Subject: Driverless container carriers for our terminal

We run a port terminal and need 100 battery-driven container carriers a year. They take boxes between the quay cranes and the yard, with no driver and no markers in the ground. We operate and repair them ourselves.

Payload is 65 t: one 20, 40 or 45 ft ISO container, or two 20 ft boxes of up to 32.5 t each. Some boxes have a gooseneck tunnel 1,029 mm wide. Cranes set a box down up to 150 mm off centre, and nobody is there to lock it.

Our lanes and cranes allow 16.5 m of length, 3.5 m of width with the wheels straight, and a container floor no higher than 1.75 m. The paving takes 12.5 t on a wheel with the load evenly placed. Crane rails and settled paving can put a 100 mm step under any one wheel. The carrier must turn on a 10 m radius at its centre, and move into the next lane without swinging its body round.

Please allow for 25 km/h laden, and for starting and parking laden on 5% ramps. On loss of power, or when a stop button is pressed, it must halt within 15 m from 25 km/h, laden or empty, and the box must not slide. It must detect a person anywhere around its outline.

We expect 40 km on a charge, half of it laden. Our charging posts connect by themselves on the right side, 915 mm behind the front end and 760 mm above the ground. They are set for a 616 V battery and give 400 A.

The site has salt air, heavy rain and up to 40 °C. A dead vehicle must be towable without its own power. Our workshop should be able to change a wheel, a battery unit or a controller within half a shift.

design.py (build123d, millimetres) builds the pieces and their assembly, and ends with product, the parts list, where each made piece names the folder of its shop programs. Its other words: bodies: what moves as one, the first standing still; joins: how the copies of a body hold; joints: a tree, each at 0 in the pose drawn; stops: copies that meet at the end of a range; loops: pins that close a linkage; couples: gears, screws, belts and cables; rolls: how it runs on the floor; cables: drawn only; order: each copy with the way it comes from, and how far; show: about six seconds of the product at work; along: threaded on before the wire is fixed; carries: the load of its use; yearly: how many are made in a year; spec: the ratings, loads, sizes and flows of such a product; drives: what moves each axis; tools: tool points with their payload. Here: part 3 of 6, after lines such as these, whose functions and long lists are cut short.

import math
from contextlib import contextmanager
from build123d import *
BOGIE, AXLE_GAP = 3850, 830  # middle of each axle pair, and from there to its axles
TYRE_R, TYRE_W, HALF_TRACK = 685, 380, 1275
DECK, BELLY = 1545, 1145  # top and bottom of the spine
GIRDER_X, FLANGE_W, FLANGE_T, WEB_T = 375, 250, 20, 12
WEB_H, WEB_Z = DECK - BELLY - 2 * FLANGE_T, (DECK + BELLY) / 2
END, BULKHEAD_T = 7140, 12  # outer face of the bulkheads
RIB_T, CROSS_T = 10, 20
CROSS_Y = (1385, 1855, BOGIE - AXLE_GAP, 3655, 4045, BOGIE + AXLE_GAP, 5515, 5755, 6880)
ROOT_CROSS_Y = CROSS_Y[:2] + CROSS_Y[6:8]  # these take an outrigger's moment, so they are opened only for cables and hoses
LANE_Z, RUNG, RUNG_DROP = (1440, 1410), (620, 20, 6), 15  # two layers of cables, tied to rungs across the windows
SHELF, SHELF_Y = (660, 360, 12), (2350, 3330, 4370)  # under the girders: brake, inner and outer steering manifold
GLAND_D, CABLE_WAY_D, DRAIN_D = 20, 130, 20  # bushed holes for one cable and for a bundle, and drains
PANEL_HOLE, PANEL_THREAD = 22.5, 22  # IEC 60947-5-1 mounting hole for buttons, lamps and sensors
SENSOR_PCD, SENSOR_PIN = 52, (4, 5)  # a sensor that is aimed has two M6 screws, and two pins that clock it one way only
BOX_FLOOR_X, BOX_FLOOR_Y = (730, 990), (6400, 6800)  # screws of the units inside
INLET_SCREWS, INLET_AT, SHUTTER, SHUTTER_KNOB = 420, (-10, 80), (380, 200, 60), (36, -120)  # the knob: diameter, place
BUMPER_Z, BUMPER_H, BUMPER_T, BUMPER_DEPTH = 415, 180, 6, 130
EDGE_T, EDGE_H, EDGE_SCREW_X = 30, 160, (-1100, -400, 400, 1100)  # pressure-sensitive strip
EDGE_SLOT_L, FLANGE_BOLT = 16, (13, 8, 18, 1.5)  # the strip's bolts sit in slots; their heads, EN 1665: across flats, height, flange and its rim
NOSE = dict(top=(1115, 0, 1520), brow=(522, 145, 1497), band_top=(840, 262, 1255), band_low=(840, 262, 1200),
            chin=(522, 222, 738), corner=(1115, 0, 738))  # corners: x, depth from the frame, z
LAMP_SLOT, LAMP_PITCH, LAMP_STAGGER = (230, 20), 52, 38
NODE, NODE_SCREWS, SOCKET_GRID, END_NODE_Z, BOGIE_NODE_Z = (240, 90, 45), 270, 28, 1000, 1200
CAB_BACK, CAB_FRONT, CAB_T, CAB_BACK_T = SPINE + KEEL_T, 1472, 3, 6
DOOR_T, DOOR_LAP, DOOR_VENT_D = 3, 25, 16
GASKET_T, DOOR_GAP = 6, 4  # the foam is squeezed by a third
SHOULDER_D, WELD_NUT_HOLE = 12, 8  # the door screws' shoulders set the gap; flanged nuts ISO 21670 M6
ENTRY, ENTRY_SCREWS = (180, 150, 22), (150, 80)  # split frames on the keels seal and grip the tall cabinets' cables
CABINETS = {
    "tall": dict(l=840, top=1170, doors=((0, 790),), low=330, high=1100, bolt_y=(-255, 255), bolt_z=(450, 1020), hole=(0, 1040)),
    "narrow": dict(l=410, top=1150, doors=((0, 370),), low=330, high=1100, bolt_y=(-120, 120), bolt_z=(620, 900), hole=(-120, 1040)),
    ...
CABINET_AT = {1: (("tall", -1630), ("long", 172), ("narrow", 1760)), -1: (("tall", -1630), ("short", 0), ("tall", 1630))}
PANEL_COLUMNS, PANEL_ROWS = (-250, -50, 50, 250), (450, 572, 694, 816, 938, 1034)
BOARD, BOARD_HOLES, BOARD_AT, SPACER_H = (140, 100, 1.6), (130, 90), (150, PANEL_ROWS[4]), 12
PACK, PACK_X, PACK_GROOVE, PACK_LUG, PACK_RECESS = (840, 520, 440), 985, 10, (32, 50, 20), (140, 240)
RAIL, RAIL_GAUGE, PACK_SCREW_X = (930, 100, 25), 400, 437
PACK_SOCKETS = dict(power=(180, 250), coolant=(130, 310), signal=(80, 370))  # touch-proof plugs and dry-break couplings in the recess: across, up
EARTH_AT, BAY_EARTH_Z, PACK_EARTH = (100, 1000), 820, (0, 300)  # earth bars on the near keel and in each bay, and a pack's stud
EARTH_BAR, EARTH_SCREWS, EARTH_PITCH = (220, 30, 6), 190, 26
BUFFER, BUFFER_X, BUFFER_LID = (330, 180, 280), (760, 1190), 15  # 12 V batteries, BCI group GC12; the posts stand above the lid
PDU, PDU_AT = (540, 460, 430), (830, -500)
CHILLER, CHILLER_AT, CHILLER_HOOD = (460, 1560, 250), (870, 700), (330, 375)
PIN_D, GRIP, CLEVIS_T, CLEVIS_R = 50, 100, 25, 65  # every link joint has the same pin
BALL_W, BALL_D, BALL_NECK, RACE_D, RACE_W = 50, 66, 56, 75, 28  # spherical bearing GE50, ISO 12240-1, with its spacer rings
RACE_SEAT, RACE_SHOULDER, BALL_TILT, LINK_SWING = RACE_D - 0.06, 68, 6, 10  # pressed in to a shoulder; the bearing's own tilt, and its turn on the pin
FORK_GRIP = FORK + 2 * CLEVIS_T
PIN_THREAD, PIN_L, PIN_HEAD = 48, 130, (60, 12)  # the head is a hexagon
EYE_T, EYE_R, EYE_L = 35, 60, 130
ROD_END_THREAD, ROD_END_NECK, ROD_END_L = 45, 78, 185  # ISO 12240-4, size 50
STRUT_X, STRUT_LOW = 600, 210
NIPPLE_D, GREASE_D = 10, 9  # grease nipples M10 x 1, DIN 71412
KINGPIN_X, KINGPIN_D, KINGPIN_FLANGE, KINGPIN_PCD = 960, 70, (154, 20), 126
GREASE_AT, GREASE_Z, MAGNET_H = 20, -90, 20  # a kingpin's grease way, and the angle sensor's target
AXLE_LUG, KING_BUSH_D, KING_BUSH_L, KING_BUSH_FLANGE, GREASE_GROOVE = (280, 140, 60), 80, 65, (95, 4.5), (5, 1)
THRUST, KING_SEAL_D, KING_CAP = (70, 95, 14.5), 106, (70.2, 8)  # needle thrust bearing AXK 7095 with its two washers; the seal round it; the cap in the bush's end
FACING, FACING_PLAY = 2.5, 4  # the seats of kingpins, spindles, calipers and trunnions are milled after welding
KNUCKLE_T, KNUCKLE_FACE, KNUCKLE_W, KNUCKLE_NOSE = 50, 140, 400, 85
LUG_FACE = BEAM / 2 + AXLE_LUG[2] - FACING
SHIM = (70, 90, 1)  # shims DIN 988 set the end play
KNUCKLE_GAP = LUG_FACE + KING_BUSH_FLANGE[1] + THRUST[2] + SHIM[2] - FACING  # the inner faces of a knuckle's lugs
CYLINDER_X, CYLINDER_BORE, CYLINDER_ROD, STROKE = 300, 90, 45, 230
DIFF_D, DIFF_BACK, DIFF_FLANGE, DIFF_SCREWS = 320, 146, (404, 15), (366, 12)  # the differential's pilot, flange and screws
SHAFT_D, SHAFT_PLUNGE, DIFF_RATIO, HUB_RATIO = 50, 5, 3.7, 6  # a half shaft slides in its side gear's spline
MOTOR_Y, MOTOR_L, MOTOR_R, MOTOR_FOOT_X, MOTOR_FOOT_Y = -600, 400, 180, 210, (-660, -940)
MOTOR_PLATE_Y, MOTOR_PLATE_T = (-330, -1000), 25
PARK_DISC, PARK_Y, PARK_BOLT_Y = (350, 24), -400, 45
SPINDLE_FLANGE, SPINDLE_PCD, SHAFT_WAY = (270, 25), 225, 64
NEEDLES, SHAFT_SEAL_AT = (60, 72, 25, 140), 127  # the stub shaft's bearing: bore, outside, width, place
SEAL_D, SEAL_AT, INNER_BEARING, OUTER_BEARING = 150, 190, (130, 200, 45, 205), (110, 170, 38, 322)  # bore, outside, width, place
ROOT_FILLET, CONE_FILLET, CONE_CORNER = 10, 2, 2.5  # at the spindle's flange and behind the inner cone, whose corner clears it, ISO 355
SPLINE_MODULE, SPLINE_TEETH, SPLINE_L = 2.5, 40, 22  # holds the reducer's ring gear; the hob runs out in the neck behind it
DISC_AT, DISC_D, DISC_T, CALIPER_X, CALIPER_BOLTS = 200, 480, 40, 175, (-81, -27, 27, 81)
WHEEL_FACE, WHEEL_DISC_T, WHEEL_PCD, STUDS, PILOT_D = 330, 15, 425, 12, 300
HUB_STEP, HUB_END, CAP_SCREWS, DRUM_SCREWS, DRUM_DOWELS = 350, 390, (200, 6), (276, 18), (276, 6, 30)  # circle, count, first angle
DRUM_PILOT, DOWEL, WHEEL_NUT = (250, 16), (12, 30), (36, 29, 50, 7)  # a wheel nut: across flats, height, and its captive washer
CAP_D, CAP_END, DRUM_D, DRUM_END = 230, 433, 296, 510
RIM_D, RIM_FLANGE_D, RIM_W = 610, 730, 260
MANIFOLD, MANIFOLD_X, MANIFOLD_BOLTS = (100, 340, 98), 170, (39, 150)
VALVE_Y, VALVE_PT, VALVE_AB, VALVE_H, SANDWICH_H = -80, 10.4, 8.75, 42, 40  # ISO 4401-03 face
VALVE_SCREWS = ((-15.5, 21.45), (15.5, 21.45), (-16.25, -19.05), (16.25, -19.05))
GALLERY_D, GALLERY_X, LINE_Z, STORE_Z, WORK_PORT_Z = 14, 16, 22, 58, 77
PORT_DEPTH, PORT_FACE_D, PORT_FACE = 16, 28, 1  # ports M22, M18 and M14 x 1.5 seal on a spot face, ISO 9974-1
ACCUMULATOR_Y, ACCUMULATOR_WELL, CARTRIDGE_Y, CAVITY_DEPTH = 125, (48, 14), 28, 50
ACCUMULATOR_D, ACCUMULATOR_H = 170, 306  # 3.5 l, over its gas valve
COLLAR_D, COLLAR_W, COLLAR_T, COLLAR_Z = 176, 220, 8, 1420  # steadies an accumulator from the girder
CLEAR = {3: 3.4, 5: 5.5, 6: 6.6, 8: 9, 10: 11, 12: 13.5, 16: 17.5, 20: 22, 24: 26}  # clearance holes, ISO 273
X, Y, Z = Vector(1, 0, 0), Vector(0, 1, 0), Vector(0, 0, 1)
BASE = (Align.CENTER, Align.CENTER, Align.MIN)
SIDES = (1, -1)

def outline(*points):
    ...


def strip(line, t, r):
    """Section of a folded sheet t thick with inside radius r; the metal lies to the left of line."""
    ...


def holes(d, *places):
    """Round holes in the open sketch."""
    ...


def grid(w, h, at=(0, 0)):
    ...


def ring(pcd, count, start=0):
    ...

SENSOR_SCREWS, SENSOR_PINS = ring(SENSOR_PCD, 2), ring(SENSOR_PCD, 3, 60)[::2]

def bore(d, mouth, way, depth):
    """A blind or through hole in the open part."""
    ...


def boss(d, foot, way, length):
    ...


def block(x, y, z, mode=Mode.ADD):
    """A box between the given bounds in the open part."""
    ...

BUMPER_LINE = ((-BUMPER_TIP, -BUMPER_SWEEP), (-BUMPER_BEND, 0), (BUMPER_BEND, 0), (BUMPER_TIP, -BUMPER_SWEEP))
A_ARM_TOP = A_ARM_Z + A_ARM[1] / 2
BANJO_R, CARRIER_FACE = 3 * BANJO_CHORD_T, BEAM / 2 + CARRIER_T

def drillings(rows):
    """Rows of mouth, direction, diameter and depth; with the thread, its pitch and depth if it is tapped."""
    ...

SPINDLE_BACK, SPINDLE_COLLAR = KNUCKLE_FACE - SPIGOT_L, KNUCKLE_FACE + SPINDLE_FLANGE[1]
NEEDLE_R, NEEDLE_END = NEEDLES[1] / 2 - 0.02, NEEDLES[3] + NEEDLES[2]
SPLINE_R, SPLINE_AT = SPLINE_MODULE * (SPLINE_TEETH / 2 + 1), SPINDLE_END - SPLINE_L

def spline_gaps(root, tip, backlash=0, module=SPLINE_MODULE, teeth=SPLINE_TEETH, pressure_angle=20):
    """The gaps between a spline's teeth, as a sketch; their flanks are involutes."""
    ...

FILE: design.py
def manifold_holes():
    """The galleries are drilled from both ends. The store gallery, above the pressure line, is filled only through the check valve."""
    (w, l, h), (p, t) = MANIFOLD, (-GALLERY_X, GALLERY_X)
    port = lambda mouth, way, d, sunk=0: (mouth, way, d - 1.5, sunk + PORT_DEPTH + 5, (d, 1.5, sunk + PORT_DEPTH))
    rows = [((x, y, h), -Z, CLEAR[10], h, None) for x, y in grid(2 * MANIFOLD_BOLTS[0], 2 * MANIFOLD_BOLTS[1])]
    rows += [((x, VALVE_Y + y, h), -Z, 4.2, 14, (5, 0.8, 10)) for x, y in VALVE_SCREWS]
    rows += [((-VALVE_PT, VALVE_Y, h), -Z, 6, h - STORE_Z, None), ((VALVE_PT, VALVE_Y, h), -Z, 7, h - LINE_Z, None)]
    rows += [((0, VALVE_Y + s * VALVE_AB, h), -Z, 6, h - WORK_PORT_Z + 4, None) for s in SIDES]
    rows += [((p, ACCUMULATOR_Y, h), -Z, 10, h - STORE_Z, None), port((p, ACCUMULATOR_Y, h), -Z, 22, ACCUMULATOR_WELL[1])]
    for x in (p, t):  # cavities of the check valve and the bleed valve
        rows += [((x, CARTRIDGE_Y, h), -Z, GALLERY_D, h - LINE_Z, None), ((x, CARTRIDGE_Y, h), -Z, 20.5, CAVITY_DEPTH, (22, 1.5, 16))]
    for s in SIDES:
        for x, z in ((p, LINE_Z), (t, LINE_Z), (p, STORE_Z)):
            rows += [((x, s * l / 2, z), Y * -s, GALLERY_D, l / 2 + 2, None), port((x, s * l / 2, z), Y * -s, 22)]
        mouth = (s * w / 2, VALVE_Y + s * VALVE_AB, WORK_PORT_Z)
        rows += [(mouth, X * -s, 5, w / 2, None), port(mouth, X * -s, 18)]
    gauge = (-w / 2, CARTRIDGE_Y, STORE_Z)
    return rows + [(gauge, X, 5, w / 2 + t, None), (gauge, X, 12.5, 19, (14, 1.5, 14))]


def manifold_ports():
    """Mouth and direction of each port in an end or a side."""
    return [(mouth, way) for mouth, way, _, _, tap in manifold_holes() if tap and not way.Z]


def make_manifold():
    """Pressure and return run through from end to end. The valve works from the block's own accumulator, which a burst line doesn't empty."""
    with BuildPart() as manifold:
        Box(*MANIFOLD, align=BASE)
        drillings(manifold_holes())
        for mouth, way in manifold_ports():
            bore(PORT_FACE_D, mouth, way, PORT_FACE)
        bore(ACCUMULATOR_WELL[0], (-GALLERY_X, ACCUMULATOR_Y, MANIFOLD[2]), -Z, ACCUMULATOR_WELL[1])
    return manifold.part


# ================================================================ Bought parts
HEX = {6: (10, 4), 8: (13, 5.3), 10: (16, 6.4), 12: (18, 7.5), 16: (24, 10), 20: (30, 12.5)}  # across flats, head height
SOCKET = {5: (8.5, 4), 10: (16, 8), 16: (24, 14), 20: (30, 17)}  # head, key


def make_bolt(d, length):
    with BuildPart() as bolt:
        with BuildSketch():
            RegularPolygon(HEX[d][0] / 2, 6, major_radius=False)
        extrude(amount=HEX[d][1])
        boss(d, (0, 0, 0), -Z, length)
    return bolt.part


def make_cap_screw(d, length):
    with BuildPart() as screw:
        boss(SOCKET[d][0], (0, 0, 0), Z, d)
        boss(d, (0, 0, 0), -Z, length)
        with BuildSketch(Plane.XY.offset(d)):
            RegularPolygon(SOCKET[d][1] / 2, 6, major_radius=False)
        extrude(amount=-0.55 * d, mode=Mode.SUBTRACT)
    return screw.part


def make_stud(d, length):
    with BuildPart() as stud:
        boss(d, (0, 0, 0), -Z, length)
    return stud.part


def make_nut(d, flats, height):
    with BuildPart() as nut:
        with BuildSketch():
            RegularPolygon(flats / 2, 6, major_radius=False)
            holes(d, (0, 0))
        extrude(amount=height)
    return nut.part


def make_wheel_nut():
    flats, height, washer, t = WHEEL_NUT
    with BuildPart() as nut:
        with BuildSketch():
            RegularPolygon(flats / 2, 6, major_radius=False)
        extrude(amount=height)
        boss(washer, (0, 0, 0), Z, t)
        bore(24, (0, 0, 0), Z, height)
    return nut.part


def make_flange_bolt(d, length):
    flats, height, flange, t = FLANGE_BOLT
    with BuildPart() as bolt:
        with BuildSketch():
            RegularPolygon(flats / 2, 6, major_radius=False)
        extrude(amount=height)
        boss(flange, (0, 0, 0), Z, t)
        boss(d, (0, 0, 0), -Z, length)
    return bolt.part


def make_weld_nut():
    with BuildPart() as nut:
        with BuildSketch():
            RegularPolygon(5.5, 6, major_radius=False)
        extrude(amount=7)
        boss(18.5, (0, 0, 0), Z, 2)
        bore(6, (0, 0, 0), Z, 7)
    return nut.part


def make_grease_nipple():
    """Its head points along +X."""
    with BuildPart() as nipple:
        block((-5.5, 5.5), (-5.5, 5.5), (0, 13))
        boss(NIPPLE_D, (0, 0, 0), -Z, 5.5)
        boss(6.5, (0, 0, 8), X, 14)
    return nipple.part


def make_round(*profile):
    """A bought part that is round about Z."""
    with BuildPart() as part:
        with BuildSketch(Plane.XZ):
            outline(*profile)
        revolve(axis=Axis.Z)
    return part.part


def make_shim():
    return make_round((SHIM[0] / 2 + 0.1, 0), (SHIM[1] / 2, 0), (SHIM[1] / 2, SHIM[2]), (SHIM[0] / 2 + 0.1, SHIM[2]))


def make_thrust_bearing():
    r, big, height = THRUST[0] / 2 + 0.03, THRUST[1] / 2 - 0.15, THRUST[2]
    return make_round((r, 0), (big, 0), (big, height), (r, height))


def make_kingpin_seal():
    """It grips the bush's flange; its lip, which runs on the knuckle, is drawn as fitted."""
    r, big, grip, height = THRUST[1] / 2, KING_SEAL_D / 2, KING_BUSH_FLANGE[1] - 0.1, KNUCKLE_GAP + FACING - LUG_FACE
    return make_round((r, 0), (big, 0), (big, height - 8), (r + 2.5, height - 6), (big, height), (big - 1.5, height), (r + 0.5, height - 6), (r + 0.5, grip), (r, grip))


def make_end_cap(d, height):
    return make_round((0, 0), (d / 2, 0), (d / 2, height - 1), (d / 2 - 1, height), (d / 2 - 3, height), (d / 2 - 3, 2), (0, 2))


def make_sensor_magnet():
    return make_round((0, -10), (4, -10), (4, 0), (10, 0), (10, MAGNET_H), (0, MAGNET_H))


def make_needle_bearing():
    r, big, width = NEEDLES[0] / 2 + 0.025, NEEDLES[1] / 2, NEEDLES[2]
    return make_round((r, 0), (big - 1, 0), (big, 1), (big, width - 1), (big - 1, width), (r, width))


def make_shaft_seal():
    r, big = NEEDLES[0] / 2, NEEDLES[1] / 2
    return make_round((r, 3), (r + 2, 0), (big, 0), (big, 8), (r + 2, 8), (r, 5))


def make_spindle_plug():
    return make_end_cap(NEEDLES[1], 9)


def make_dowel():
    r, length = DOWEL[0] / 2, DOWEL[1]
    return make_round((0, 0), (r - 1.2, 0), (r, 1.2), (r, length - 1.2), (r - 1.2, length), (0, length))


def make_board_screw():
    return make_round((0, 2.4), (1.6, 2.4), (2.8, 1.1), (2.8, 0), (1.5, 0), (1.5, -6), (0, -6))


def make_board_spacer():
    with BuildPart() as spacer:
        with BuildSketch():
            RegularPolygon(2.75, 6, major_radius=False)
        extrude(amount=SPACER_H)
        boss(3, (0, 0, 0), -Z, 6)
        bore(3, (0, 0, SPACER_H), -Z, 7)
    return spacer.part


def make_ball():
    with BuildPart() as ball:
        Sphere(BALL_D / 2)
        Cylinder(BALL_NECK / 2, BALL_W)
        Cylinder(BALL_D, BALL_W, mode=Mode.INTERSECT)
        Hole(PIN_D / 2)
    return ball.part


def make_race():
    with BuildPart() as race:
        Cylinder(RACE_D / 2, RACE_W)
        Sphere(BALL_D / 2 + 0.05, mode=Mode.SUBTRACT)
    return race.part


def rod_end(at, axis):
    """An eye whose race goes in from axis, against a shoulder."""
    with Locations(Plane(at, z_dir=axis)):
        Cylinder(EYE_R, EYE_T)
        Cylinder(RACE_SHOULDER / 2, EYE_T, mode=Mode.SUBTRACT)
    bore(RACE_SEAT, Vector(at) - axis * (RACE_W / 2), axis, EYE_T)


def make_rod_end():
    """Its shank lies along +X."""
    with BuildPart() as end:
        block((0, ROD_END_NECK), (-25, 25), (-EYE_T / 2, EYE_T / 2))
        boss(ROD_END_THREAD, (ROD_END_NECK, 0, 0), X, ROD_END_L - ROD_END_NECK)
        rod_end((0, 0, 0), Z)
    return end.part


STRUT_L = WEB_Z - TYRE_R - STRUT_LOW


STRUT_PORT = Vector(0, -90, 220)


def make_strut():
    """Gas over oil, on a 90 mm piston; the oil's pressure at its port tells its load"""
    with BuildPart() as strut:
        block((-EYE_T / 2, EYE_T / 2), (-40, 40), (0, 85))
        block((-EYE_T / 2, EYE_T / 2), (-40, 40), (STRUT_L - 115, STRUT_L))
        boss(120, (0, 0, 80), Z, 130)
        boss(150, (0, 0, 200), Z, STRUT_L - 310)
        boss(26, STRUT_PORT, Y, 30)
        rod_end((0, 0, 0), X)
        rod_end((0, 0, STRUT_L), X)
    return strut.part


CYLINDER_L, BARREL, PISTON_W, CYLINDER_PORTS = KINGPIN_X - CYLINDER_X, (75, 385), 41, (110, 340)


def make_cylinder_barrel():
    with BuildPart() as barrel:
        block((0, BARREL[0]), (-35, 35), (-EYE_T / 2, EYE_T / 2))
        rod_end((0, 0, 0), -Z)
        boss(CYLINDER_BORE + 20, (BARREL[0], 0, 0), X, BARREL[1] - BARREL[0])
        for x in CYLINDER_PORTS:
            boss(34, (x, 0, 0), Z, 65)
        bore(CYLINDER_BORE + 0.1, (BARREL[0] + 15, 0, 0), X, STROKE + PISTON_W)
        bore(CYLINDER_ROD + 0.1, (BARREL[1], 0, 0), -X, 40)
    return barrel.part


def make_cylinder_rod():
    """Origin at its eye; the piston lies toward -X."""
    piston = BARREL[0] + 15 + STROKE / 2 - CYLINDER_L
    with BuildPart() as rod:
        boss(CYLINDER_ROD, (-EYE_R - 8, 0, 0), -X, -piston - EYE_R - 8)
        boss(CYLINDER_BORE, (piston, 0, 0), X, PISTON_W)
        block((-EYE_R - 10, 0), (-25, 25), (-EYE_T / 2, EYE_T / 2))
        rod_end((0, 0, 0), -Z)
    return rod.part


WHEEL_MID = HALF_TRACK - KINGPIN_X
TREAD_LUGS = 22


def make_tyre():
    bead, flange, half = RIM_D / 2, RIM_FLANGE_D / 2, RIM_W / 2
    with BuildPart() as tyre:
        with BuildSketch(Plane.XZ):
            with BuildLine():
                for s in SIDES:
                    Polyline((flange + 15, s * (half - 25)), (bead, s * (half - 28)), (bead, s * half), (flange + 2, s * half))
                    ThreePointArc((flange + 2, s * half), (510, s * TYRE_W / 2), (640, s * 172))
                    ThreePointArc((640, s * 172), (666, s * 155), (678, s * 125))
                    ThreePointArc((flange + 15, s * (half - 25)), (515, s * 162), (630, s * 110))
                ThreePointArc((678, 125), (TYRE_R, 0), (678, -125))
                Line((630, 110), (630, -110))
            make_face()
        revolve(axis=Axis.Z)
        for s in SIDES:
            with PolarLocations(TYRE_R + 5, TREAD_LUGS, start_angle=90 * (1 + s) / TREAD_LUGS), Locations(Location((0, 0, s * 125), (s * 18, 0, 0))):
                Box(56, 34, 170, mode=Mode.SUBTRACT)
    return tyre.part


def make_rim():
    """Origin in the tyre's mid-plane; the loose flange and its lock ring are on the outside."""
    bead, flange, half, disc = RIM_D / 2, RIM_FLANGE_D / 2, RIM_W / 2, WHEEL_FACE - WHEEL_MID
    with BuildPart() as rim:
        with BuildSketch(Plane.XZ):
            outline((PILOT_D / 2 + 0.3, disc), (bead - 12, disc), (bead - 12, -half - 14), (flange, -half - 20), (flange, -half), (bead, -half), (bead, half),
                    (flange, half), (flange, half + 18), (flange - 12, half + 24), (flange - 34, half + 14), (bead + 14, half + 14), (bead + 14, half + 26),
                    (bead - 6, half + 26), (bead - 6, half + 18), (bead - 12, half + 18), (bead - 12, half + 30), (bead - 32, half + 30), (bead - 32, half - 10),
                    (bead - 12, half - 35), (bead - 12, disc + 45), (bead - 45, disc + WHEEL_DISC_T), (PILOT_D / 2 + 0.3, disc + WHEEL_DISC_T))
        revolve(axis=Axis.Z)
        for x, y in ring(WHEEL_PCD, STUDS):
            bore(CLEAR[24], (x, y, disc), Z, WHEEL_DISC_T)
        boss(14, (*ring(2 * bead - 90, 1, 15)[0], disc + 5), Z, 90)  # valve
    return rim.part


def make_bearing_ring(size, outer, flip):
    """Cone with its rollers, or cup, of a taper roller bearing."""
    bore_d, outside, width, _ = size
    big, small = outside / 2 - 7, outside / 2 - 14
    low, high = (small, big) if flip else (big, small)
    if outer:
        return make_round((low, 0), (outside / 2, 0), (outside / 2, width), (high, width))
    corner = [(bore_d / 2, 0)] if flip else [(bore_d / 2, CONE_CORNER), (bore_d / 2 + CONE_CORNER, 0)]  # the inner cone stands against the spindle's shoulder
    return make_round(*corner, (low - 0.05, 0), (high - 0.05, width), (bore_d / 2, width))


def make_hub_seal():
    return make_round((SEAL_D / 2, 4), (SEAL_D / 2 + 8, 0), (INNER_BEARING[1] / 2, 0), (INNER_BEARING[1] / 2, 12), (SEAL_D / 2 + 8, 12), (SEAL_D / 2, 8))


LOCK_NUT_H = 19


def make_lock_nut():
    with BuildPart() as nut:
        Cylinder(72.5, LOCK_NUT_H, align=BASE)
        bore(OUTER_BEARING[0], (0, 0, 0), Z, LOCK_NUT_H)
        with PolarLocations(72.5, 4):
            Box(10, 12, LOCK_NUT_H, align=BASE, mode=Mode.SUBTRACT)
    return nut.part


HUB_R, STUD_L = 130, 50

def make_wheel_hub():
    inner, outer, back = INNER_BEARING[1] / 2, OUTER_BEARING[1] / 2, INNER_BEARING[3] + INNER_BEARING[2]
    pilot, pilot_end = DRUM_PILOT[0] / 2 - 0.03, HUB_STEP + DRUM_PILOT[1]
    with BuildPart() as hub:
        with BuildSketch(Plane.XZ):
            outline((inner, SEAL_AT), (HUB_R, SEAL_AT), (HUB_R, WHEEL_FACE - 25), (DISC_D / 2, WHEEL_FACE - 25), (DISC_D / 2, WHEEL_FACE), (PILOT_D / 2, WHEEL_FACE),
                    (PILOT_D / 2, HUB_STEP), (pilot, HUB_STEP), (pilot, pilot_end - 1), (pilot - 1, pilot_end), (CAP_D / 2, pilot_end), (CAP_D / 2, HUB_END),
                    (outer, HUB_END), (outer, OUTER_BEARING[3]), (outer - 10, OUTER_BEARING[3]), (inner - 10, back + 10), (inner - 10, back), (inner, back))
        revolve(axis=Axis.Z)
        for x, y in ring(WHEEL_PCD, STUDS):
            boss(24, (x, y, WHEEL_FACE), Z, STUD_L)
        for screws, face in ((CAP_SCREWS, HUB_END), (DRUM_SCREWS, HUB_STEP)):
            for x, y in ring(*screws):
                bore(10, (x, y, face), -Z, 25)
        for x, y in ring(*DRUM_DOWELS):
            bore(DOWEL[0] - 0.02, (x, y, HUB_STEP), -Z, DOWEL[1] / 2)
    return hub.part


def make_brake_disc():
    with BuildPart() as disc:
        Cylinder(DISC_D / 2, DISC_T, align=BASE)
        bore(2 * HUB_R, (0, 0, 0), Z, DISC_T)
        with PolarLocations(DISC_D / 2 - 40, 18), Locations((0, 0, DISC_T / 2)):
            Box(90, 30, 12, mode=Mode.SUBTRACT)  # cooling ducts
    return disc.part


def make_caliper():
    """Sits on the knuckle's face, toward +X of the wheel's axis."""
    with BuildPart() as caliper:
        with BuildSketch():
            Circle(282)
            holes(300, (0, 0))
            Polygon((140, -90), (290, -150), (290, 150), (140, 90), align=None, mode=Mode.INTERSECT)
        extrude(amount=150)
        bore(DISC_D + 8, (0, 0, DISC_AT - KNUCKLE_FACE - 0.5), Z, DISC_T + 1)
        for y in CALIPER_BOLTS:
            bore(20, (CALIPER_X, y, 0), Z, 38)
    return caliper.part


def make_hub_cap():
    height = CAP_END - HUB_END
    with BuildPart() as cap:
        with BuildSketch(Plane.XZ):
            outline((80, 0), (CAP_D / 2, 0), (CAP_D / 2, 15), (88, 15), (82, height), (0, height), (0, height - 8), (74, height - 8))
        revolve(axis=Axis.Z)
        for x, y in ring(*CAP_SCREWS):
            bore(CLEAR[10], (x, y, 0), Z, 15)
    return cap.part


SUN_R, GEAR_FROM, GEAR_TO = 22.5, 426, DRUM_END - 20
# The sun's hub slides onto the stub shaft's spline, DIN 5480 42 x 2 x 20, inside the spindle's nose
SUN_SPLINE, SUN_SPLINE_D, SUN_SPLINE_L, SUN_BACKLASH = dict(module=2, teeth=20, pressure_angle=30), 42, 40, 0.1
SUN_HUB_D, SUN_HUB_L, SUN_HUB_GAP, SUN_FLOAT, SPLINE_LEAD = 56, 50, 2, 0.5, 1
SUN_SEAT = GEAR_FROM - SUN_HUB_GAP - SUN_HUB_L  # the stub shaft's shoulder
SUN_TIP_R, SUN_ROOT_R = SUN_SPLINE_D / 2 - 0.1 * SUN_SPLINE["module"], SUN_SPLINE_D / 2 - 1.1 * SUN_SPLINE["module"]  # of the shaft's teeth
RING_R = SUN_R * (HUB_RATIO - 1)


def make_reducer_drum():
    """The planet carrier with its three planets. It is centred and sealed on the hub's pilot, and drives it by six dowels."""
    with BuildPart() as drum:
        with BuildSketch(Plane.XZ):
            outline((DRUM_PILOT[0] / 2, HUB_STEP), (DRUM_D / 2, HUB_STEP), (DRUM_D / 2, DRUM_END - 10), (124, DRUM_END - 10), (118, DRUM_END), (70, DRUM_END), (66, DRUM_END - 5),
                    (40, DRUM_END - 5), (36, DRUM_END), (0, DRUM_END), (0, GEAR_TO), (DRUM_PILOT[0] / 2, GEAR_TO))
        revolve(axis=Axis.Z)
        for x, y in ring(RING_R + SUN_R, 3):
            boss(RING_R - SUN_R - 1, (x, y, GEAR_FROM), Z, GEAR_TO - GEAR_FROM)
        for x, y in ring(*DRUM_SCREWS):
            bore(CLEAR[10], (x, y, HUB_STEP), Z, DRUM_END - HUB_STEP)
        for x, y in ring(*DRUM_DOWELS):
            bore(DOWEL[0] + 0.03, (x, y, HUB_STEP), Z, DOWEL[1] / 2 + 2)
    return drum.part


def make_ring_gear():
    """Its spline is centred tight on the tips of the spindle's teeth."""
    tips = SPLINE_R - 2 * SPLINE_MODULE + 0.5
    with BuildPart() as gear:
        boss(244, (0, 0, SPLINE_AT), Z, GEAR_TO - SPLINE_AT - 0.3)
        bore(2 * RING_R, (0, 0, GEAR_FROM - 2), Z, 80)
        bore(2 * SPLINE_R - 0.04, (0, 0, SPLINE_AT), Z, SPLINE_L)
        bore(SHAFT_WAY, (0, 0, SPLINE_AT), Z, 80)
        with BuildSketch(Plane.XY.offset(SPLINE_AT)):
            add(spline_gaps(tips, SPLINE_R + 0.2, 0.2))
        extrude(amount=SPLINE_L)
    return gear.part


def make_sun_gear():
    """It floats between the stub shaft's shoulder and the planet carrier's thrust face, and centres itself on the planets."""
    r, floor, top = SUN_SPLINE_D / 2, SUN_SEAT + SUN_SPLINE_L + 2, GEAR_TO - SUN_FLOAT
    with BuildPart() as sun:
        with BuildSketch(Plane.XZ):
            outline((r + SPLINE_LEAD, SUN_SEAT), (SUN_HUB_D / 2, SUN_SEAT), (SUN_HUB_D / 2, SUN_SEAT + SUN_HUB_L), (SUN_R, SUN_SEAT + SUN_HUB_L), (SUN_R, top), (0, top),
                    (0, floor), (r, floor), (r, SUN_SEAT + SPLINE_LEAD))
        revolve(axis=Axis.Z)
        with BuildSketch(Plane.XY.offset(floor)):
            add(spline_gaps(r - SUN_SPLINE["module"], r + 0.2, SUN_BACKLASH, **SUN_SPLINE))
        extrude(amount=SUN_SEAT + 2 * SPLINE_LEAD - floor)
    return sun.part


JOINT_R, BELL_GAP = 60, 1.5  # the bell runs clear of the spindle, as the sun takes its thrust


def make_stub_shaft():
    """The bell of the constant-velocity joint, and the shaft through the spindle."""
    with BuildPart() as stub:
        Sphere(JOINT_R + 20)
        block((-100, 100), (-100, 100), (-100, -15), Mode.SUBTRACT)
        boss(86, (0, 0, 60), Z, SPINDLE_BACK - BELL_GAP - 60)
        boss(NEEDLES[0], (0, 0, 60), Z, NEEDLE_END + 5 - 60)
        boss(SHAFT_D, (0, 0, 60), Z, SUN_SEAT - 60)
        boss(2 * SUN_TIP_R, (0, 0, SUN_SEAT), Z, SUN_SPLINE_L)
        chamfer(stub.faces().sort_by(Axis.Z)[-1].edges(), SPLINE_LEAD)
        with BuildSketch(Plane.XY.offset(SUN_SEAT)):
            add(spline_gaps(SUN_ROOT_R, SUN_TIP_R + 0.2, **SUN_SPLINE))
        extrude(amount=SUN_SPLINE_L, mode=Mode.SUBTRACT)
        Sphere(JOINT_R + 0.15, mode=Mode.SUBTRACT)
    return stub.part


def make_half_shaft():
    with BuildPart() as shaft:
        Sphere(JOINT_R)
        boss(SHAFT_D, (0, 0, 0), -Z, KINGPIN_X - 50 - SHAFT_PLUNGE)
    return shaft.part


CROWN_R = 130
PINION_R = round(CROWN_R / DIFF_RATIO)


def make_differential_housing():
    """A closed pot that goes into the banjo from -Y, up to its flange."""
    (flange, t), r = DIFF_FLANGE, DIFF_D / 2 - 0.1
    with BuildPart() as housing:
        with BuildSketch():
            outline((0, DIFF_BACK), (r - 20, DIFF_BACK), (r, DIFF_BACK - 20), (r, -CARRIER_FACE), (flange / 2, -CARRIER_FACE), (flange / 2, -CARRIER_FACE - t),
                    (r, -CARRIER_FACE - t), (80, -190), (60, -300), (0, -300))
        revolve(axis=Axis.Y)
        bore(2 * CROWN_R + 8, (-70, 0, 0), X, 140)
        bore(180, (-100, 0, 0), X, 200)
        bore(110.1, (-r, 0, 0), X, 2 * r)
        bore(60.1, (0, 0, 0), -Y, 300)
        for x, z in ring(*DIFF_SCREWS, 15):
            bore(CLEAR[12], (x, -CARRIER_FACE, z), -Y, t)
    return housing.part


def make_crown_wheel():
    """With the differential cage, its cross pin and two bevel pinions."""
    with BuildPart() as crown:
        boss(170, (-99.8, 0, 0), X, 199.6)
        boss(110, (-145, 0, 0), X, 290)
        boss(2 * CROWN_R, (-PINION_R - 1, 0, 0), -X, 30)
        bore(140, (-75, 0, 0), X, 150)
        bore(70.1, (-150, 0, 0), X, 300)
        boss(24, (0, 0, -75), Z, 150)
        for s in SIDES:
            boss(68, (0, 0, s * 34), Z * s, 26)
    return crown.part


def make_side_gear():
    return make_round((0, 36), (60, 36), (60, 74.8), (35, 74.8), (35, 150), (SHAFT_D / 2, 150), (SHAFT_D / 2, 50), (0, 50))


def make_pinion():
    return make_round((0, 92), (PINION_R, 92), (PINION_R, 128), (30, 128), (30, 300.2), (45, 300.2), (45, 312), (30, 312), (30, 360), (0, 360))


def make_cardan_shaft():
    """Z runs from the axle to the motor; it carries the parking brake's disc."""
    with BuildPart() as shaft:
        boss(110, (0, 0, 312), Z, 80)
        boss(PARK_DISC[0], (0, 0, -PARK_Y - PARK_DISC[1] / 2), Z, PARK_DISC[1])
        boss(70, (0, 0, 400), Z, 140)
        boss(100, (0, 0, 535), Z, -MOTOR_Y - 540)
        for z in (438, 512):  # the two crosses
            boss(36, (-55, 0, z), X, 110)
            boss(36, (0, -55, z), Y, 110)
        bore(60, (0, 0, 312), Z, 48)
        bore(SHAFT_D, (0, 0, -MOTOR_Y), -Z, 55)
    return shaft.part


MOTOR_SEAT = A_ARM_TOP + MOTOR_PLATE_T


def make_parking_caliper():
    with BuildPart() as caliper:
        block((125, 245), (-65, 65), (MOTOR_SEAT, 60))
        boss(100, (185, -95, 0), Y, 40)  # spring pack
        bore(PARK_DISC[0] + 6, (0, -PARK_DISC[1] / 2 - 0.5, 0), Y, PARK_DISC[1] + 1)
        for s in SIDES:
            bore(16, (PARK_DISC[0] / 2 + 30, s * PARK_BOLT_Y, MOTOR_SEAT), Z, 30)
    return caliper.part


def make_motor_stator():
    """Origin in the middle of its front face."""
    with BuildPart() as stator:
        boss(2 * MOTOR_R - 16, (0, 0, 0), -Y, MOTOR_L)
        for y in (0, 30 - MOTOR_L):  # end shields
            boss(2 * MOTOR_R, (0, y, 0), -Y, 30)
        block((-90, 90), (-MOTOR_L + 40, -MOTOR_L + 220), (120, MOTOR_R + 70))  # terminal box
        for y in MOTOR_FOOT_Y:
            block((-MOTOR_FOOT_X - 25, MOTOR_FOOT_X + 25), (y - MOTOR_Y - 25, y - MOTOR_Y + 25), (MOTOR_SEAT, MOTOR_SEAT + 25))
            block((-130, 130), (y - MOTOR_Y - 25, y - MOTOR_Y + 25), (MOTOR_SEAT, -100))
            for s in SIDES:
                bore(CLEAR[16], (s * MOTOR_FOOT_X, y - MOTOR_Y, MOTOR_SEAT), Z, 25)
        bore(232, (0, -40, 0), -Y, MOTOR_L - 80)
        bore(SHAFT_D + 0.1, (0, 0, 0), -Y, MOTOR_L - 10)
    return stator.part


def make_motor_rotor():
    r, back = SHAFT_D / 2, MOTOR_L - 40.2
    return make_round((0, -55), (r, -55), (r, 40.2), (40, 40.2), (40, 70), (115, 70), (115, back - 30), (40, back - 30), (40, back), (r, back), (r, MOTOR_L - 12), (0, MOTOR_L - 12))


def make_valve(*solenoids):
    with BuildPart() as valve:
        block((-23, 23), (-35, 35), (0, VALVE_H))
        for s in solenoids:
            boss(38, (0, s * 35, 22), Y * s, 55)
        block((-9, 9), (-30, 30), (VALVE_H, VALVE_H + 20))  # plug
        for x, y in VALVE_SCREWS:
            bore(CLEAR[5], (x, y, 0), Z, VALVE_H)
    return valve.part


SANDWICH_PLUG = Vector(-40, 70, SANDWICH_H / 2)


def make_sandwich_valve():
    with BuildPart() as valve:
        block((-23, 23), (-35, 35), (0, SANDWICH_H))
        boss(36, (0, 35, SANDWICH_H / 2), Y, 55)  # solenoid
        block((SANDWICH_PLUG.X, 0), (SANDWICH_PLUG.Y - 14, SANDWICH_PLUG.Y + 14), (8, SANDWICH_H - 8))
        for x, y in VALVE_SCREWS:
            bore(CLEAR[5], (x, y, 0), Z, SANDWICH_H)
    return valve.part


PILOT_PORTS = [Vector(-23, s * 16, SANDWICH_H / 2) for s in SIDES]


def make_pilot_valve():
    """A sandwich valve that is worked by oil, through the ports in its side."""
    with BuildPart() as valve:
        block((-23, 23), (-35, 35), (0, SANDWICH_H))
        boss(30, (0, -35, SANDWICH_H / 2), -Y, 40)  # spring cap
        for x, y in VALVE_SCREWS:
            bore(CLEAR[5], (x, y, 0), Z, SANDWICH_H)
    return valve.part


def make_cartridge(head):
    """Its nose seals in the drilling between the store gallery and the line below."""
    nose, seat = GALLERY_D / 2, 4 - CAVITY_DEPTH
    return make_round((0, seat - 16), (nose, seat - 16), (nose, seat), (8, seat), (8, -13), (11, -13), (11, 0), (14, 0), (14, 10), (9, 10), (9, head), (0, head))


def make_accumulator():
    neck, cap = 26, 22
    with BuildPart() as shell:
        with Locations((0, 0, neck)):
            Cylinder(ACCUMULATOR_D / 2, ACCUMULATOR_H - neck - cap, align=BASE)
        fillet(shell.edges().filter_by(GeomType.CIRCLE), 70)
        with BuildSketch():
            RegularPolygon(41 / 2, 6, major_radius=False)
        extrude(amount=neck + 5)
        boss(22, (0, 0, 0), -Z, 14)
        boss(28, (0, 0, ACCUMULATOR_H), -Z, cap + 5)  # the gas valve's cap
    return shell.part


def make_port_plug():
    return make_round((0, -12), (11, -12), (11, 0), (13.5, 0), (13.5, 5), (0, 5))


def make_bush(d):
    """Keeps cables off the edge of a hole."""
    return make_round((d / 2 - 3, 2), (d / 2 + 4, 2), (d / 2 + 4, 0), (d / 2, 0), (d / 2, -6), (d / 2 - 3, -6))


def make_blind_grommet():
    r = GLAND_D / 2
    return make_round((0, 2), (r + 4, 2), (r + 4, 0), (r, 0), (r, -6), (0, -6))


ENTRIES = {(1, CABINET_AT[1][0][1]): "Rear", (-1, CABINET_AT[-1][0][1]): "Control", (-1, CABINET_AT[-1][2][1]): "Front"}


def make_cable_entry(name):
    sx, y = next(cabinet for cabinet, title in ENTRIES.items() if title == name)
    with BuildPart() as entry:
        with BuildSketch():
            RectangleRounded(ENTRY[0], ENTRY[1], 10)
            holes(CLEAR[8], *grid(*ENTRY_SCREWS))
            for d, place in cables_through(Vector(sx * CAB_BACK, y + CABINETS["tall"]["hole"][0], CABINETS["tall"]["hole"][1])):
                holes(d, place)
        extrude(amount=ENTRY[2] / 2, both=True)
    return entry.part


def make_reflector():
    return make_round((0, 0), (60, 0), (58, 4), (0, 4))


def make_pressure_sensor():
    return make_round((0, -10), (7, -10), (7, 0), (13, 0), (13, 55), (6, 55), (6, 68), (0, 68))


STUD = 26


def make_panel_device(*body):
    """Round, on a threaded stud that carries its cable through the panel."""
    return make_round((0, -STUD), (PANEL_THREAD / 2, -STUD), (PANEL_THREAD / 2, 0), *body)


def make_stop_button():
    return make_panel_device((48, 0), (48, 34), (42, 34), (40, 10), (14, 10), (14, 26), (28, 26), (26, 38), (0, 42))


def make_marker_lamp():
    return make_panel_device((58, 0), (58, 8), (48, 16), (24, 20), (0, 20))


def make_side_sensor():
    return make_panel_device((52, 0), (52, 18), (38, 20), (34, 10), (0, 10))


def make_socket():
    return make_panel_device((36, 0), (36, 30), (30, 38), (0, 38))


def sensor_foot():
    """Under the open part: its cable's spigot, its pins and its tapped holes."""
    boss(PANEL_THREAD - 2, (0, 0, 0), -Z, STUD)
    for x, y in SENSOR_PINS:
        boss(SENSOR_PIN[0] - 0.04, (x, y, 0), -Z, SENSOR_PIN[1])
    for x, y in SENSOR_SCREWS:
        bore(6, (x, y, 0), Z, 13)


def make_lidar():
    with BuildPart() as lidar:
        with BuildSketch(Plane.XZ):
            outline((0, 0), (52, 0), (52, 28), (48, 30), (48, 72), (52, 74), (52, 92), (0, 96))
        revolve(axis=Axis.Z)
        sensor_foot()
    return lidar.part


def make_angle_sensor():
    with BuildPart() as sensor:
        boss(68, (0, 0, 0), Z, 16)
        boss(52, (0, 0, 0), Z, 40)
        sensor_foot()
    return sensor.part


def make_container_sensor():
    return make_panel_device((22, 0), (22, 150), (0, 150))


def make_camera():
    """Looks along +X."""
    with BuildPart() as camera:
        boss(68, (0, 0, 0), Z, 25)
        sensor_foot()
        with BuildSketch(Plane.XZ):
            outline((-55, 25), (50, 25), (50, 75), (80, 80), (80, 88), (-30, 95), (-55, 70))
        extrude(amount=42, both=True)
        boss(36, (50, 0, 50), X, 14)
    return camera.part


def make_antenna():
    return make_round((0, -20), (12, -20), (12, 0), (30, 0), (90, 18), (92, 28), (60, 48), (0, 56))


def make_strip_lamp():
    with BuildPart() as lamp:
        with BuildSketch():
            RectangleRounded(*LAMP_SLOT, 5)
        extrude(amount=-24)
        with BuildSketch():
            RectangleRounded(LAMP_SLOT[0] + 10, LAMP_SLOT[1] + 6, 8)
        extrude(amount=6)
    return lamp.part


def make_light_bar():
    with BuildPart() as bar:
        Box(2 * NOSE["band_top"][0] - 10, 50, 6, align=BASE)
    return bar.part


def make_safety_edge():
    with BuildPart() as edge:
        with BuildSketch():
            add(strip(BUMPER_LINE, EDGE_T, 15 + BUMPER_T - 6))
        extrude(amount=EDGE_H / 2, both=True)
        for x in EDGE_SCREW_X:
            bore(8, (x, 0, 0), Y, 16)
    return edge.part


def make_latch():
    """Origin on the door's top edge, at its face."""
    with BuildPart() as latch:
        block((-16, 16), (-60, -8), (0, 18))
        block((-11, 11), (-125, -55), (8, 20))  # lever
        block((-18, 18), (-15, 38), (6, 12))  # loop
        block((-13, 13), (-6, 32), (0, 20), Mode.SUBTRACT)
    return latch.part


def make_keeper():
    with BuildPart() as keeper:
        block((-12, 12), (10, 32), (0, 24))
    return keeper.part


DOOR_SHOULDER = DOOR_T + DOOR_GAP


def make_door_screw(d):
    return make_round((0, -DOOR_SHOULDER - 9), (3, -DOOR_SHOULDER - 9), (3, -DOOR_SHOULDER), (SHOULDER_D / 2, -DOOR_SHOULDER), (SHOULDER_D / 2, 0), (d / 2, 0),
                      (d / 2, 6), (d / 4, 9), (d / 4, 18), (0, 18))


EARS, NODE_EARS, FUSE_EARS = ([(s * pitch / 2, 0) for s in SIDES] for pitch in (PANEL_COLUMNS[3] - PANEL_COLUMNS[2], NODE_SCREWS, 2 * PANEL_COLUMNS[3]))
INVERTER_EARS = grid(2 * PANEL_COLUMNS[-1], PANEL_ROWS[2] - PANEL_ROWS[0])
CONVERTER_EARS = grid(2 * PANEL_COLUMNS[-1], PANEL_ROWS[4] - PANEL_ROWS[3])
CASES = {  # width, height, depth, screws, cooling fins
    "Network node": (*NODE, NODE_EARS, 0), "Traction inverter": (460, 330, 170, INVERTER_EARS, 0), "DC converter": (460, 190, 120, CONVERTER_EARS, 12),
    "Pump inverter": (460, 190, 140, CONVERTER_EARS, 0), "Hydraulic controller": (160, 110, 45, EARS, 0), "Battery manager": (160, 110, 40, EARS, 0),
    "Vehicle controller": (170, 120, 55, EARS, 0), "Safety controller": (150, 110, 70, EARS, 0), "Navigation computer": (170, 120, 110, EARS, 8),
    "Router": (150, 100, 45, EARS, 0), "Inertial unit": (110, 100, 70, EARS, 0), "Fuse block": (460, 60, 60, FUSE_EARS, 0)}


def make_electronics(name):
    """A sealed case on a base plate with ears for M8 screws"""
    w, h, depth, screws, fins = CASES[name]
    with BuildPart() as case:
        with BuildSketch():
            Rectangle(2 * max(x for x, _ in screws) + 26, h)
            holes(CLEAR[8], *screws)
        extrude(amount=6)
        with BuildSketch():
            RectangleRounded(w, h - 2, 8)
        extrude(amount=depth)
        if fins:
            with Locations((0, 0, depth)), GridLocations(w / (fins + 1), 0, fins, 1):
                Box(6, h - 20, 8, align=BASE)
    return case.part


PLUS_POST, FUSES, FUSE_BOX_H = (30 - BUFFER[0] / 2, BUFFER[1] / 4, BUFFER[2]), (50, 85, 120, 155), 50


def make_fuse_box():
    """Sits on a battery's post."""
    with BuildPart() as box:
        block((-15, 30), (-15, 15), (0, 6))
        block((25, 180), (-30, 30), (0, FUSE_BOX_H))
        bore(CLEAR[8], (0, 0, 0), Z, 6)
    return box.part


def make_earth_bar():
    with BuildPart() as bar:
        Box(*EARTH_BAR, align=BASE)
        for s in SIDES:
            bore(CLEAR[10], (s * EARTH_SCREWS / 2, 0, 0), Z, EARTH_BAR[2])
    return bar.part


def make_buffer_battery():
    length, width, height = BUFFER
    with BuildPart() as battery:
        with BuildSketch():
            RectangleRounded(length, width, 15)
        extrude(amount=height - BUFFER_LID)
        for s in SIDES:
            boss(36, (30 - length / 2, s * width / 4, 0), Z, height)  # terminals
        bore(8, PLUS_POST, -Z, 14)
    return battery.part


SOCKET_FACE = PACK[0] / 2 - PACK_RECESS[0] + 20


def make_battery_pack():
    """+X faces the door."""
    (length, width, height), (reach, lug, t) = PACK, PACK_LUG
    with BuildPart() as pack:
        with BuildSketch():
            RectangleRounded(length, width, 15)
        extrude(amount=height)
        block((length / 2 - PACK_RECESS[0], length), (-width, width), (height - PACK_RECESS[1], height), Mode.SUBTRACT)
        block((length / 2, length / 2 + reach), (-10, 10), (40, 120))  # pulling eye
        bore(20, (length / 2 + 14, -10, 80), Y, 20)
        boss(16, (SOCKET_FACE, *PACK_EARTH), -X, 20)  # earth stud
        for s in SIDES:
            y = s * RAIL_GAUGE / 2
            block((-length / 2 - reach, length / 2 + reach), (y - lug / 2, y + lug / 2), (PACK_GROOVE, PACK_GROOVE + t))
            block((-length, length), (y - RAIL[2] / 2 - 2, y + RAIL[2] / 2 + 2), (0, PACK_GROOVE), Mode.SUBTRACT)
            bore(CLEAR[12], (PACK_SCREW_X, y, PACK_GROOVE), Z, t)
            for across, up in PACK_SOCKETS.values():
                boss(40, (SOCKET_FACE, s * across, up), -X, 20)
    return pack.part


def feet(size):
    block((-size[0] / 2 + 30, size[0] / 2 - 30), (-size[1] / 2 - 30, size[1] / 2 + 30), (0, 5))
    for x, y in grid(size[0] - 100, size[1] + 36):
        bore(CLEAR[6], (x, y, 0), Z, 5)


def make_distribution_unit():
    with BuildPart() as unit:
        Box(*PDU, align=BASE)
        block((-PDU[0] / 2, PDU[0] / 2 + 8), (-PDU[1] / 2 - 8, PDU[1] / 2 + 8), (PDU[2] - 35, PDU[2]))  # lid
        block((PDU[0] / 2, PDU[0] / 2 + 20), (-70, -30), (PDU[2] - 150, PDU[2] - 45))  # service disconnect
        boss(70, (PDU[0] / 2 - 45, -20, PDU[2]), Z, 65)  # breather
        feet(PDU)
    return unit.part


def make_chiller():
    (w, l, h), (hood, top) = CHILLER, CHILLER_HOOD
    with BuildPart() as chiller:
        with BuildSketch(Plane.YZ):
            outline((-l / 2, 0), (l / 2, 0), (l / 2, h), (hood - l / 2 + 120, h), (hood - l / 2, top), (-l / 2, top))
        extrude(amount=w / 2, both=True)
        with BuildSketch(Plane.YZ.offset(w / 2)):
            outline((-l / 2, 100), (hood - l / 2 - 60, 100), (hood - l / 2 - 140, top - 15), (-l / 2, top - 15))
        extrude(amount=-w / 2, mode=Mode.SUBTRACT)  # recess for its plugs
        feet(CHILLER)
    return chiller.part


FLOOR_SCREWS = grid(BOX_FLOOR_X[1] - BOX_FLOOR_X[0], BOX_FLOOR_Y[1] - BOX_FLOOR_Y[0])
LINE_SCREWS = [(0, y) for x, y in FLOOR_SCREWS if x > 0]


def skid(width, screws):
    block((-width / 2, width / 2), (-240, 240), (0, 25))
    for x, y in screws:
        bore(12, (x, y, 0), Z, 22)


TANK_END, PORT_TOP = 315, 310
POWER_PORTS = dict(pressure=((25, 150), (25, 195)), tank=((210, 150), (210, 195)), drain=(210, 280), emergency=(25, 280))


def make_power_unit():
    """Tank, main motor pump, filter, relief and unloading valves. Each bogie has its own pair of ports; the brakes' drain goes straight to the tank"""
    with BuildPart() as unit:
        skid(480, FLOOR_SCREWS)
        block((-240, 0), (-TANK_END, TANK_END), (25, 430))
        boss(60, (-115, -200, 430), Z, 30)
        block((30, 220), (-230, 60), (25, 60))
        boss(230, (122, -310, 160), Y, 400)
        boss(160, (122, 90, 160), Y, 200)
        block((0, 235), (120, 305), (230, PORT_TOP))
        boss(90, (118, 170, PORT_TOP), Z, 110)
    return unit.part


def make_emergency_pump():
    with BuildPart() as pump:
        skid(160, LINE_SCREWS)
        block((-50, 50), (-120, 60), (25, 50))
        boss(150, (0, -220, 110), Y, 300)
        block((-50, 50), (80, 200), (60, 160))
    return pump.part


def make_hand_pump():
    with BuildPart() as pump:
        skid(110, LINE_SCREWS)
        block((-40, 40), (60, 160), (25, 190))
        boss(24, (0, 110, 180), (0, -0.8, 0.6), 380)
        bore(18, TOW_COCK_AT, -Y, 15)
    return pump.part


TOW_COCK_AT, COCK_L = (0, 160, 110), 70


def make_tow_cock():
    """Screws into the hand pump's outlet. Its lever lies toward the cover, and its switch on the other side."""
    with BuildPart() as cock:
        boss(18, (0, 0, 0), -Z, 12)
        block((-22, 22), (-22, 22), (0, COCK_L))
        boss(14, (-22, 0, COCK_L / 2), -X, 16)
        block((-44, -38), (-10, 10), (20, 150))
        block((22, 50), (-15, 15), (15, 55))
    return cock.part


def make_radiator():
    with BuildPart() as radiator:
        skid(480, FLOOR_SCREWS)
        block((150, 240), (-300, 300), (25, 430))
        boss(380, (150, 0, 228), -X, 70)  # fan
        boss(110, (80, 0, 228), -X, 70)
        boss(120, (-140, -100, 80), Y, 220)  # coolant pump
    return radiator.part


def make_charge_controller():
    with BuildPart() as unit:
        skid(360, FLOOR_SCREWS)
        block((-180, 180), (-230, 230), (25, 260))
    return unit.part


def make_charge_inlet():
    with BuildPart() as inlet:
        with BuildSketch():
            RectangleRounded(INLET_SCREWS + 30, SHUTTER[1], 10)
            holes(CLEAR[6], *[(s * INLET_SCREWS / 2, 0) for s in SIDES])
        extrude(amount=5)
        Box(*SHUTTER, align=BASE)
        boss(SHUTTER_KNOB[0], (SHUTTER_KNOB[1], 0, SHUTTER[2]), Z, 15)
        boss(66, (0, 0, 0), -Z, 25)
    return inlet.part


# ================================================================ Where each copy lies, how it is held, and the order of assembly
PLACES, BODIES, JOINS, JOINTS, LOOPS, COUPLES, DRIVES, STOPS, WHEELS = {}, {"frame": []}, [], [], [], [], [], [], []
STEPS = [[]]  # the order; a group being built aside is pushed on top


def listed(names):
    return [names] if isinstance(names, str) else list(names)


def xyz(v):
    return [round(c, 3) for c in v]


class Station:
    """Axes in which pieces are laid out. They may be mirrored: plates are symmetric about their XY plane, other parts about XZ."""

    def __init__(self, origin=(0, 0, 0), x=X, y=Y, z=Z, body="frame"):
        self.origin, self.axes, self.body = Vector(origin), (x, y, z), body

    def way(self, v):
        return sum((axis * c for axis, c in zip(self.axes, Vector(v))), Vector())

    def point(self, p):
        return self.origin + self.way(p)

    def sub(self, origin=(0, 0, 0), x=X, y=Y, z=Z, body=None):
        return Station(self.point(origin), self.way(x), self.way(y), self.way(z), body or self.body)

    def step(self, names, way):
        """way: the move, or the moves, from the piece's place outward."""
        step = {"put": listed(names)}
        if isinstance(way, list):
            step["path"] = [xyz(self.way(move)) for move in way]
        elif way.length:
            step.update({"from": xyz(self.way(way).normalized()), "travel": round(way.length)})
        STEPS[-1].append(step)

    def copy(self, piece, plane, way, joins):
        PLACES.setdefault(piece, []).append(Location(plane))
        name = f"{piece}-{len(PLACES[piece])}"
        BODIES.setdefault(self.body, []).append(name)
        JOINS.extend([name, other, kind] for kind, others in joins.items() for other in listed(others))
        if way is not None:
            self.step(name, way)
        return name

    def plate(self, piece, at, u, v, way=None, **joins):
        """A sheet piece with its own X along u and its Y along v."""
        return self.copy(piece, Plane(self.point(at), self.way(u), self.way(u).cross(self.way(v))), way, joins)

    def part(self, piece, at, axis, way=None, u=None, **joins):
        """A piece with its own Z along axis, and its X along u."""
        u = u or (Y if abs(axis.X) > 0.9 else X)
        return self.copy(piece, Plane(self.point(at), self.way(u), self.way(axis)), way, joins)

    def screws(self, piece, points, axis, way=None):
        names = [self.part(piece, p, axis) for p in points]
        self.step(names, way or axis * (int(piece.rpartition("x")[2]) + 5))

    @contextmanager
    def group(self, name, way):
        STEPS.append([])
        yield
        steps = STEPS.pop()
        steps[0] = {"put": steps[0]["put"]}
        STEPS[-1].append({"group": name, "steps": steps})
        self.step("@" + name, way)

    def device(self, piece, at, axis, t, way=None, out=()):
        """A button, lamp or sensor on a panel t thick, with its nut behind; out: the nut's way from there, in the vehicle's axes."""
        self.part(piece, at, axis, way or axis * 60)
        WORLD.step(self.part("Panel nut", Vector(at) - axis * t, -axis), [self.way(axis) * (t - STUD - 1), *out])

    def sensor(self, piece, at, axis, t, way=None):
        """An aimed sensor on a level plate t thick, screwed from behind; way: that of its screws."""
        self.part(piece, at, axis, axis * 60)
        self.screws("Bolt M6x16" if t < 8 else "Bolt M6x20", [Vector(at) + Vector(p) - axis * t for p in SENSOR_SCREWS], -axis, way)

    def joint(self, name, kind, on, at, axis, **more):
        JOINTS.append({"name": name, "type": kind, "on": on, "moves": name, "at": xyz(self.point(at)), "axis": xyz(self.way(axis)), **more})

    def loop(self, first, second, at, axis, **more):
        LOOPS.append({"between": [first, second], "at": xyz(self.point(at)), "axis": xyz(self.way(axis)), **more})

    def bearing(self, eye, at, axis, pin_body):
        """A spherical bearing, pressed into an eye of this body."""
        self.step([self.part("Race", at, axis, press=eye), self.sub(body=pin_body).part("Ball", at, axis)], axis * 60)

    def pin(self, middle, axis, grip=FORK_GRIP, way=None, nut_way=None):
        """Its head lies toward axis."""
        self.part("Link pin", Vector(middle) + axis * (grip / 2), axis, way or axis * (PIN_L + 2))
        self.part("Pin nut", Vector(middle) - axis * (grip / 2), -axis, nut_way or axis * -40)


START = Vector()
WORLD = Station()
CORNERS = {(sx, sy): Station(x=X * sx, y=Y * sy) for sx in SIDES for sy in SIDES}
ENDS = {sy: Station((0, sy * END, 0), X * -sy, Z, Y * sy) for sy in SIDES}  # X to the right, Y up, Z outward
AXLES = {n: Station((0, sy * (BOGIE + out * AXLE_GAP), TYRE_R), X * (-sy * out), Y * (-sy * out), body=f"axle {n}")
         for n, (sy, out) in enumerate(((-1, 1), (-1, -1), (1, -1), (1, 1)), 1)}  # +Y toward the bogie's middle
DRIVEN = (2, 3)
BALL_RANGE = {"tilt": [-BALL_TILT, BALL_TILT], "lean": [-BALL_TILT, BALL_TILT], "turn": [-LINK_SWING, LINK_SWING]}
WEB, TOP_FLANGE, LOW_FLANGE, BULKHEAD, KEEL, BOXES, INNER_WALLS, BUMPERS, SHELVES, COLLARS, CROSS, STOP_BLOCKS = ({} for _ in range(12))


def weld_spine():
    for sx in SIDES:
        side = CORNERS[sx, 1]
        WEB[sx] = side.plate("Girder web", (GIRDER_X, 0, WEB_Z), Y, Z, START if sx > 0 else X * 900)
        if sx > 0:
            for y in (0, *CROSS_Y, *[-y for y in CROSS_Y]):
                CROSS[y] = WORLD.plate("Root cross plate" if abs(y) in ROOT_CROSS_Y else "Cross plate", (0, y, WEB_Z), X, Z, X * -900, weld=WEB[1])
                for z in LANE_Z if abs(y) < CROSS_Y[-1] else ():
                    WORLD.plate("Cable rung", (0, y + math.copysign((CROSS_T + RUNG[1]) / 2, y), z - RUNG_DROP), X, Y, Y * math.copysign(100, y), weld=CROSS[y])
        else:
            JOINS.extend([WEB[-1], plate, "weld"] for plate in CROSS.values())
    for sx in SIDES:
        LOW_FLANGE[sx] = CORNERS[sx, 1].plate("Girder flange", (GIRDER_X, 0, BELLY + FLANGE_T / 2), Y, X, Z * -100, weld=[WEB[sx], *CROSS.values()])
    for y in (sy * y for sy in SIDES for y in SHELF_Y):
        SHELVES[y] = WORLD.plate("Valve shelf", (0, y, BELLY - SHELF[2] / 2), X, Y, Z * -100, weld=LOW_FLANGE.values())
        COLLARS[y] = WORLD.plate("Accumulator collar", (MANIFOLD_X - GALLERY_X, y + ACCUMULATOR_Y, COLLAR_Z), X, Y, Z * 200, weld=WEB[1])
    for sx in SIDES:
        TOP_FLANGE[sx] = CORNERS[sx, 1].plate("Girder flange", (GIRDER_X, 0, DECK - FLANGE_T / 2), Y, X, Z * 100, weld=[WEB[sx], *CROSS.values()])
    for sy in SIDES:
        BULKHEAD[sy] = ENDS[sy].plate("Bulkhead", (0, 0, -BULKHEAD_T / 2), X, Y, Z * 100, weld=[*WEB.values(), *LOW_FLANGE.values()])
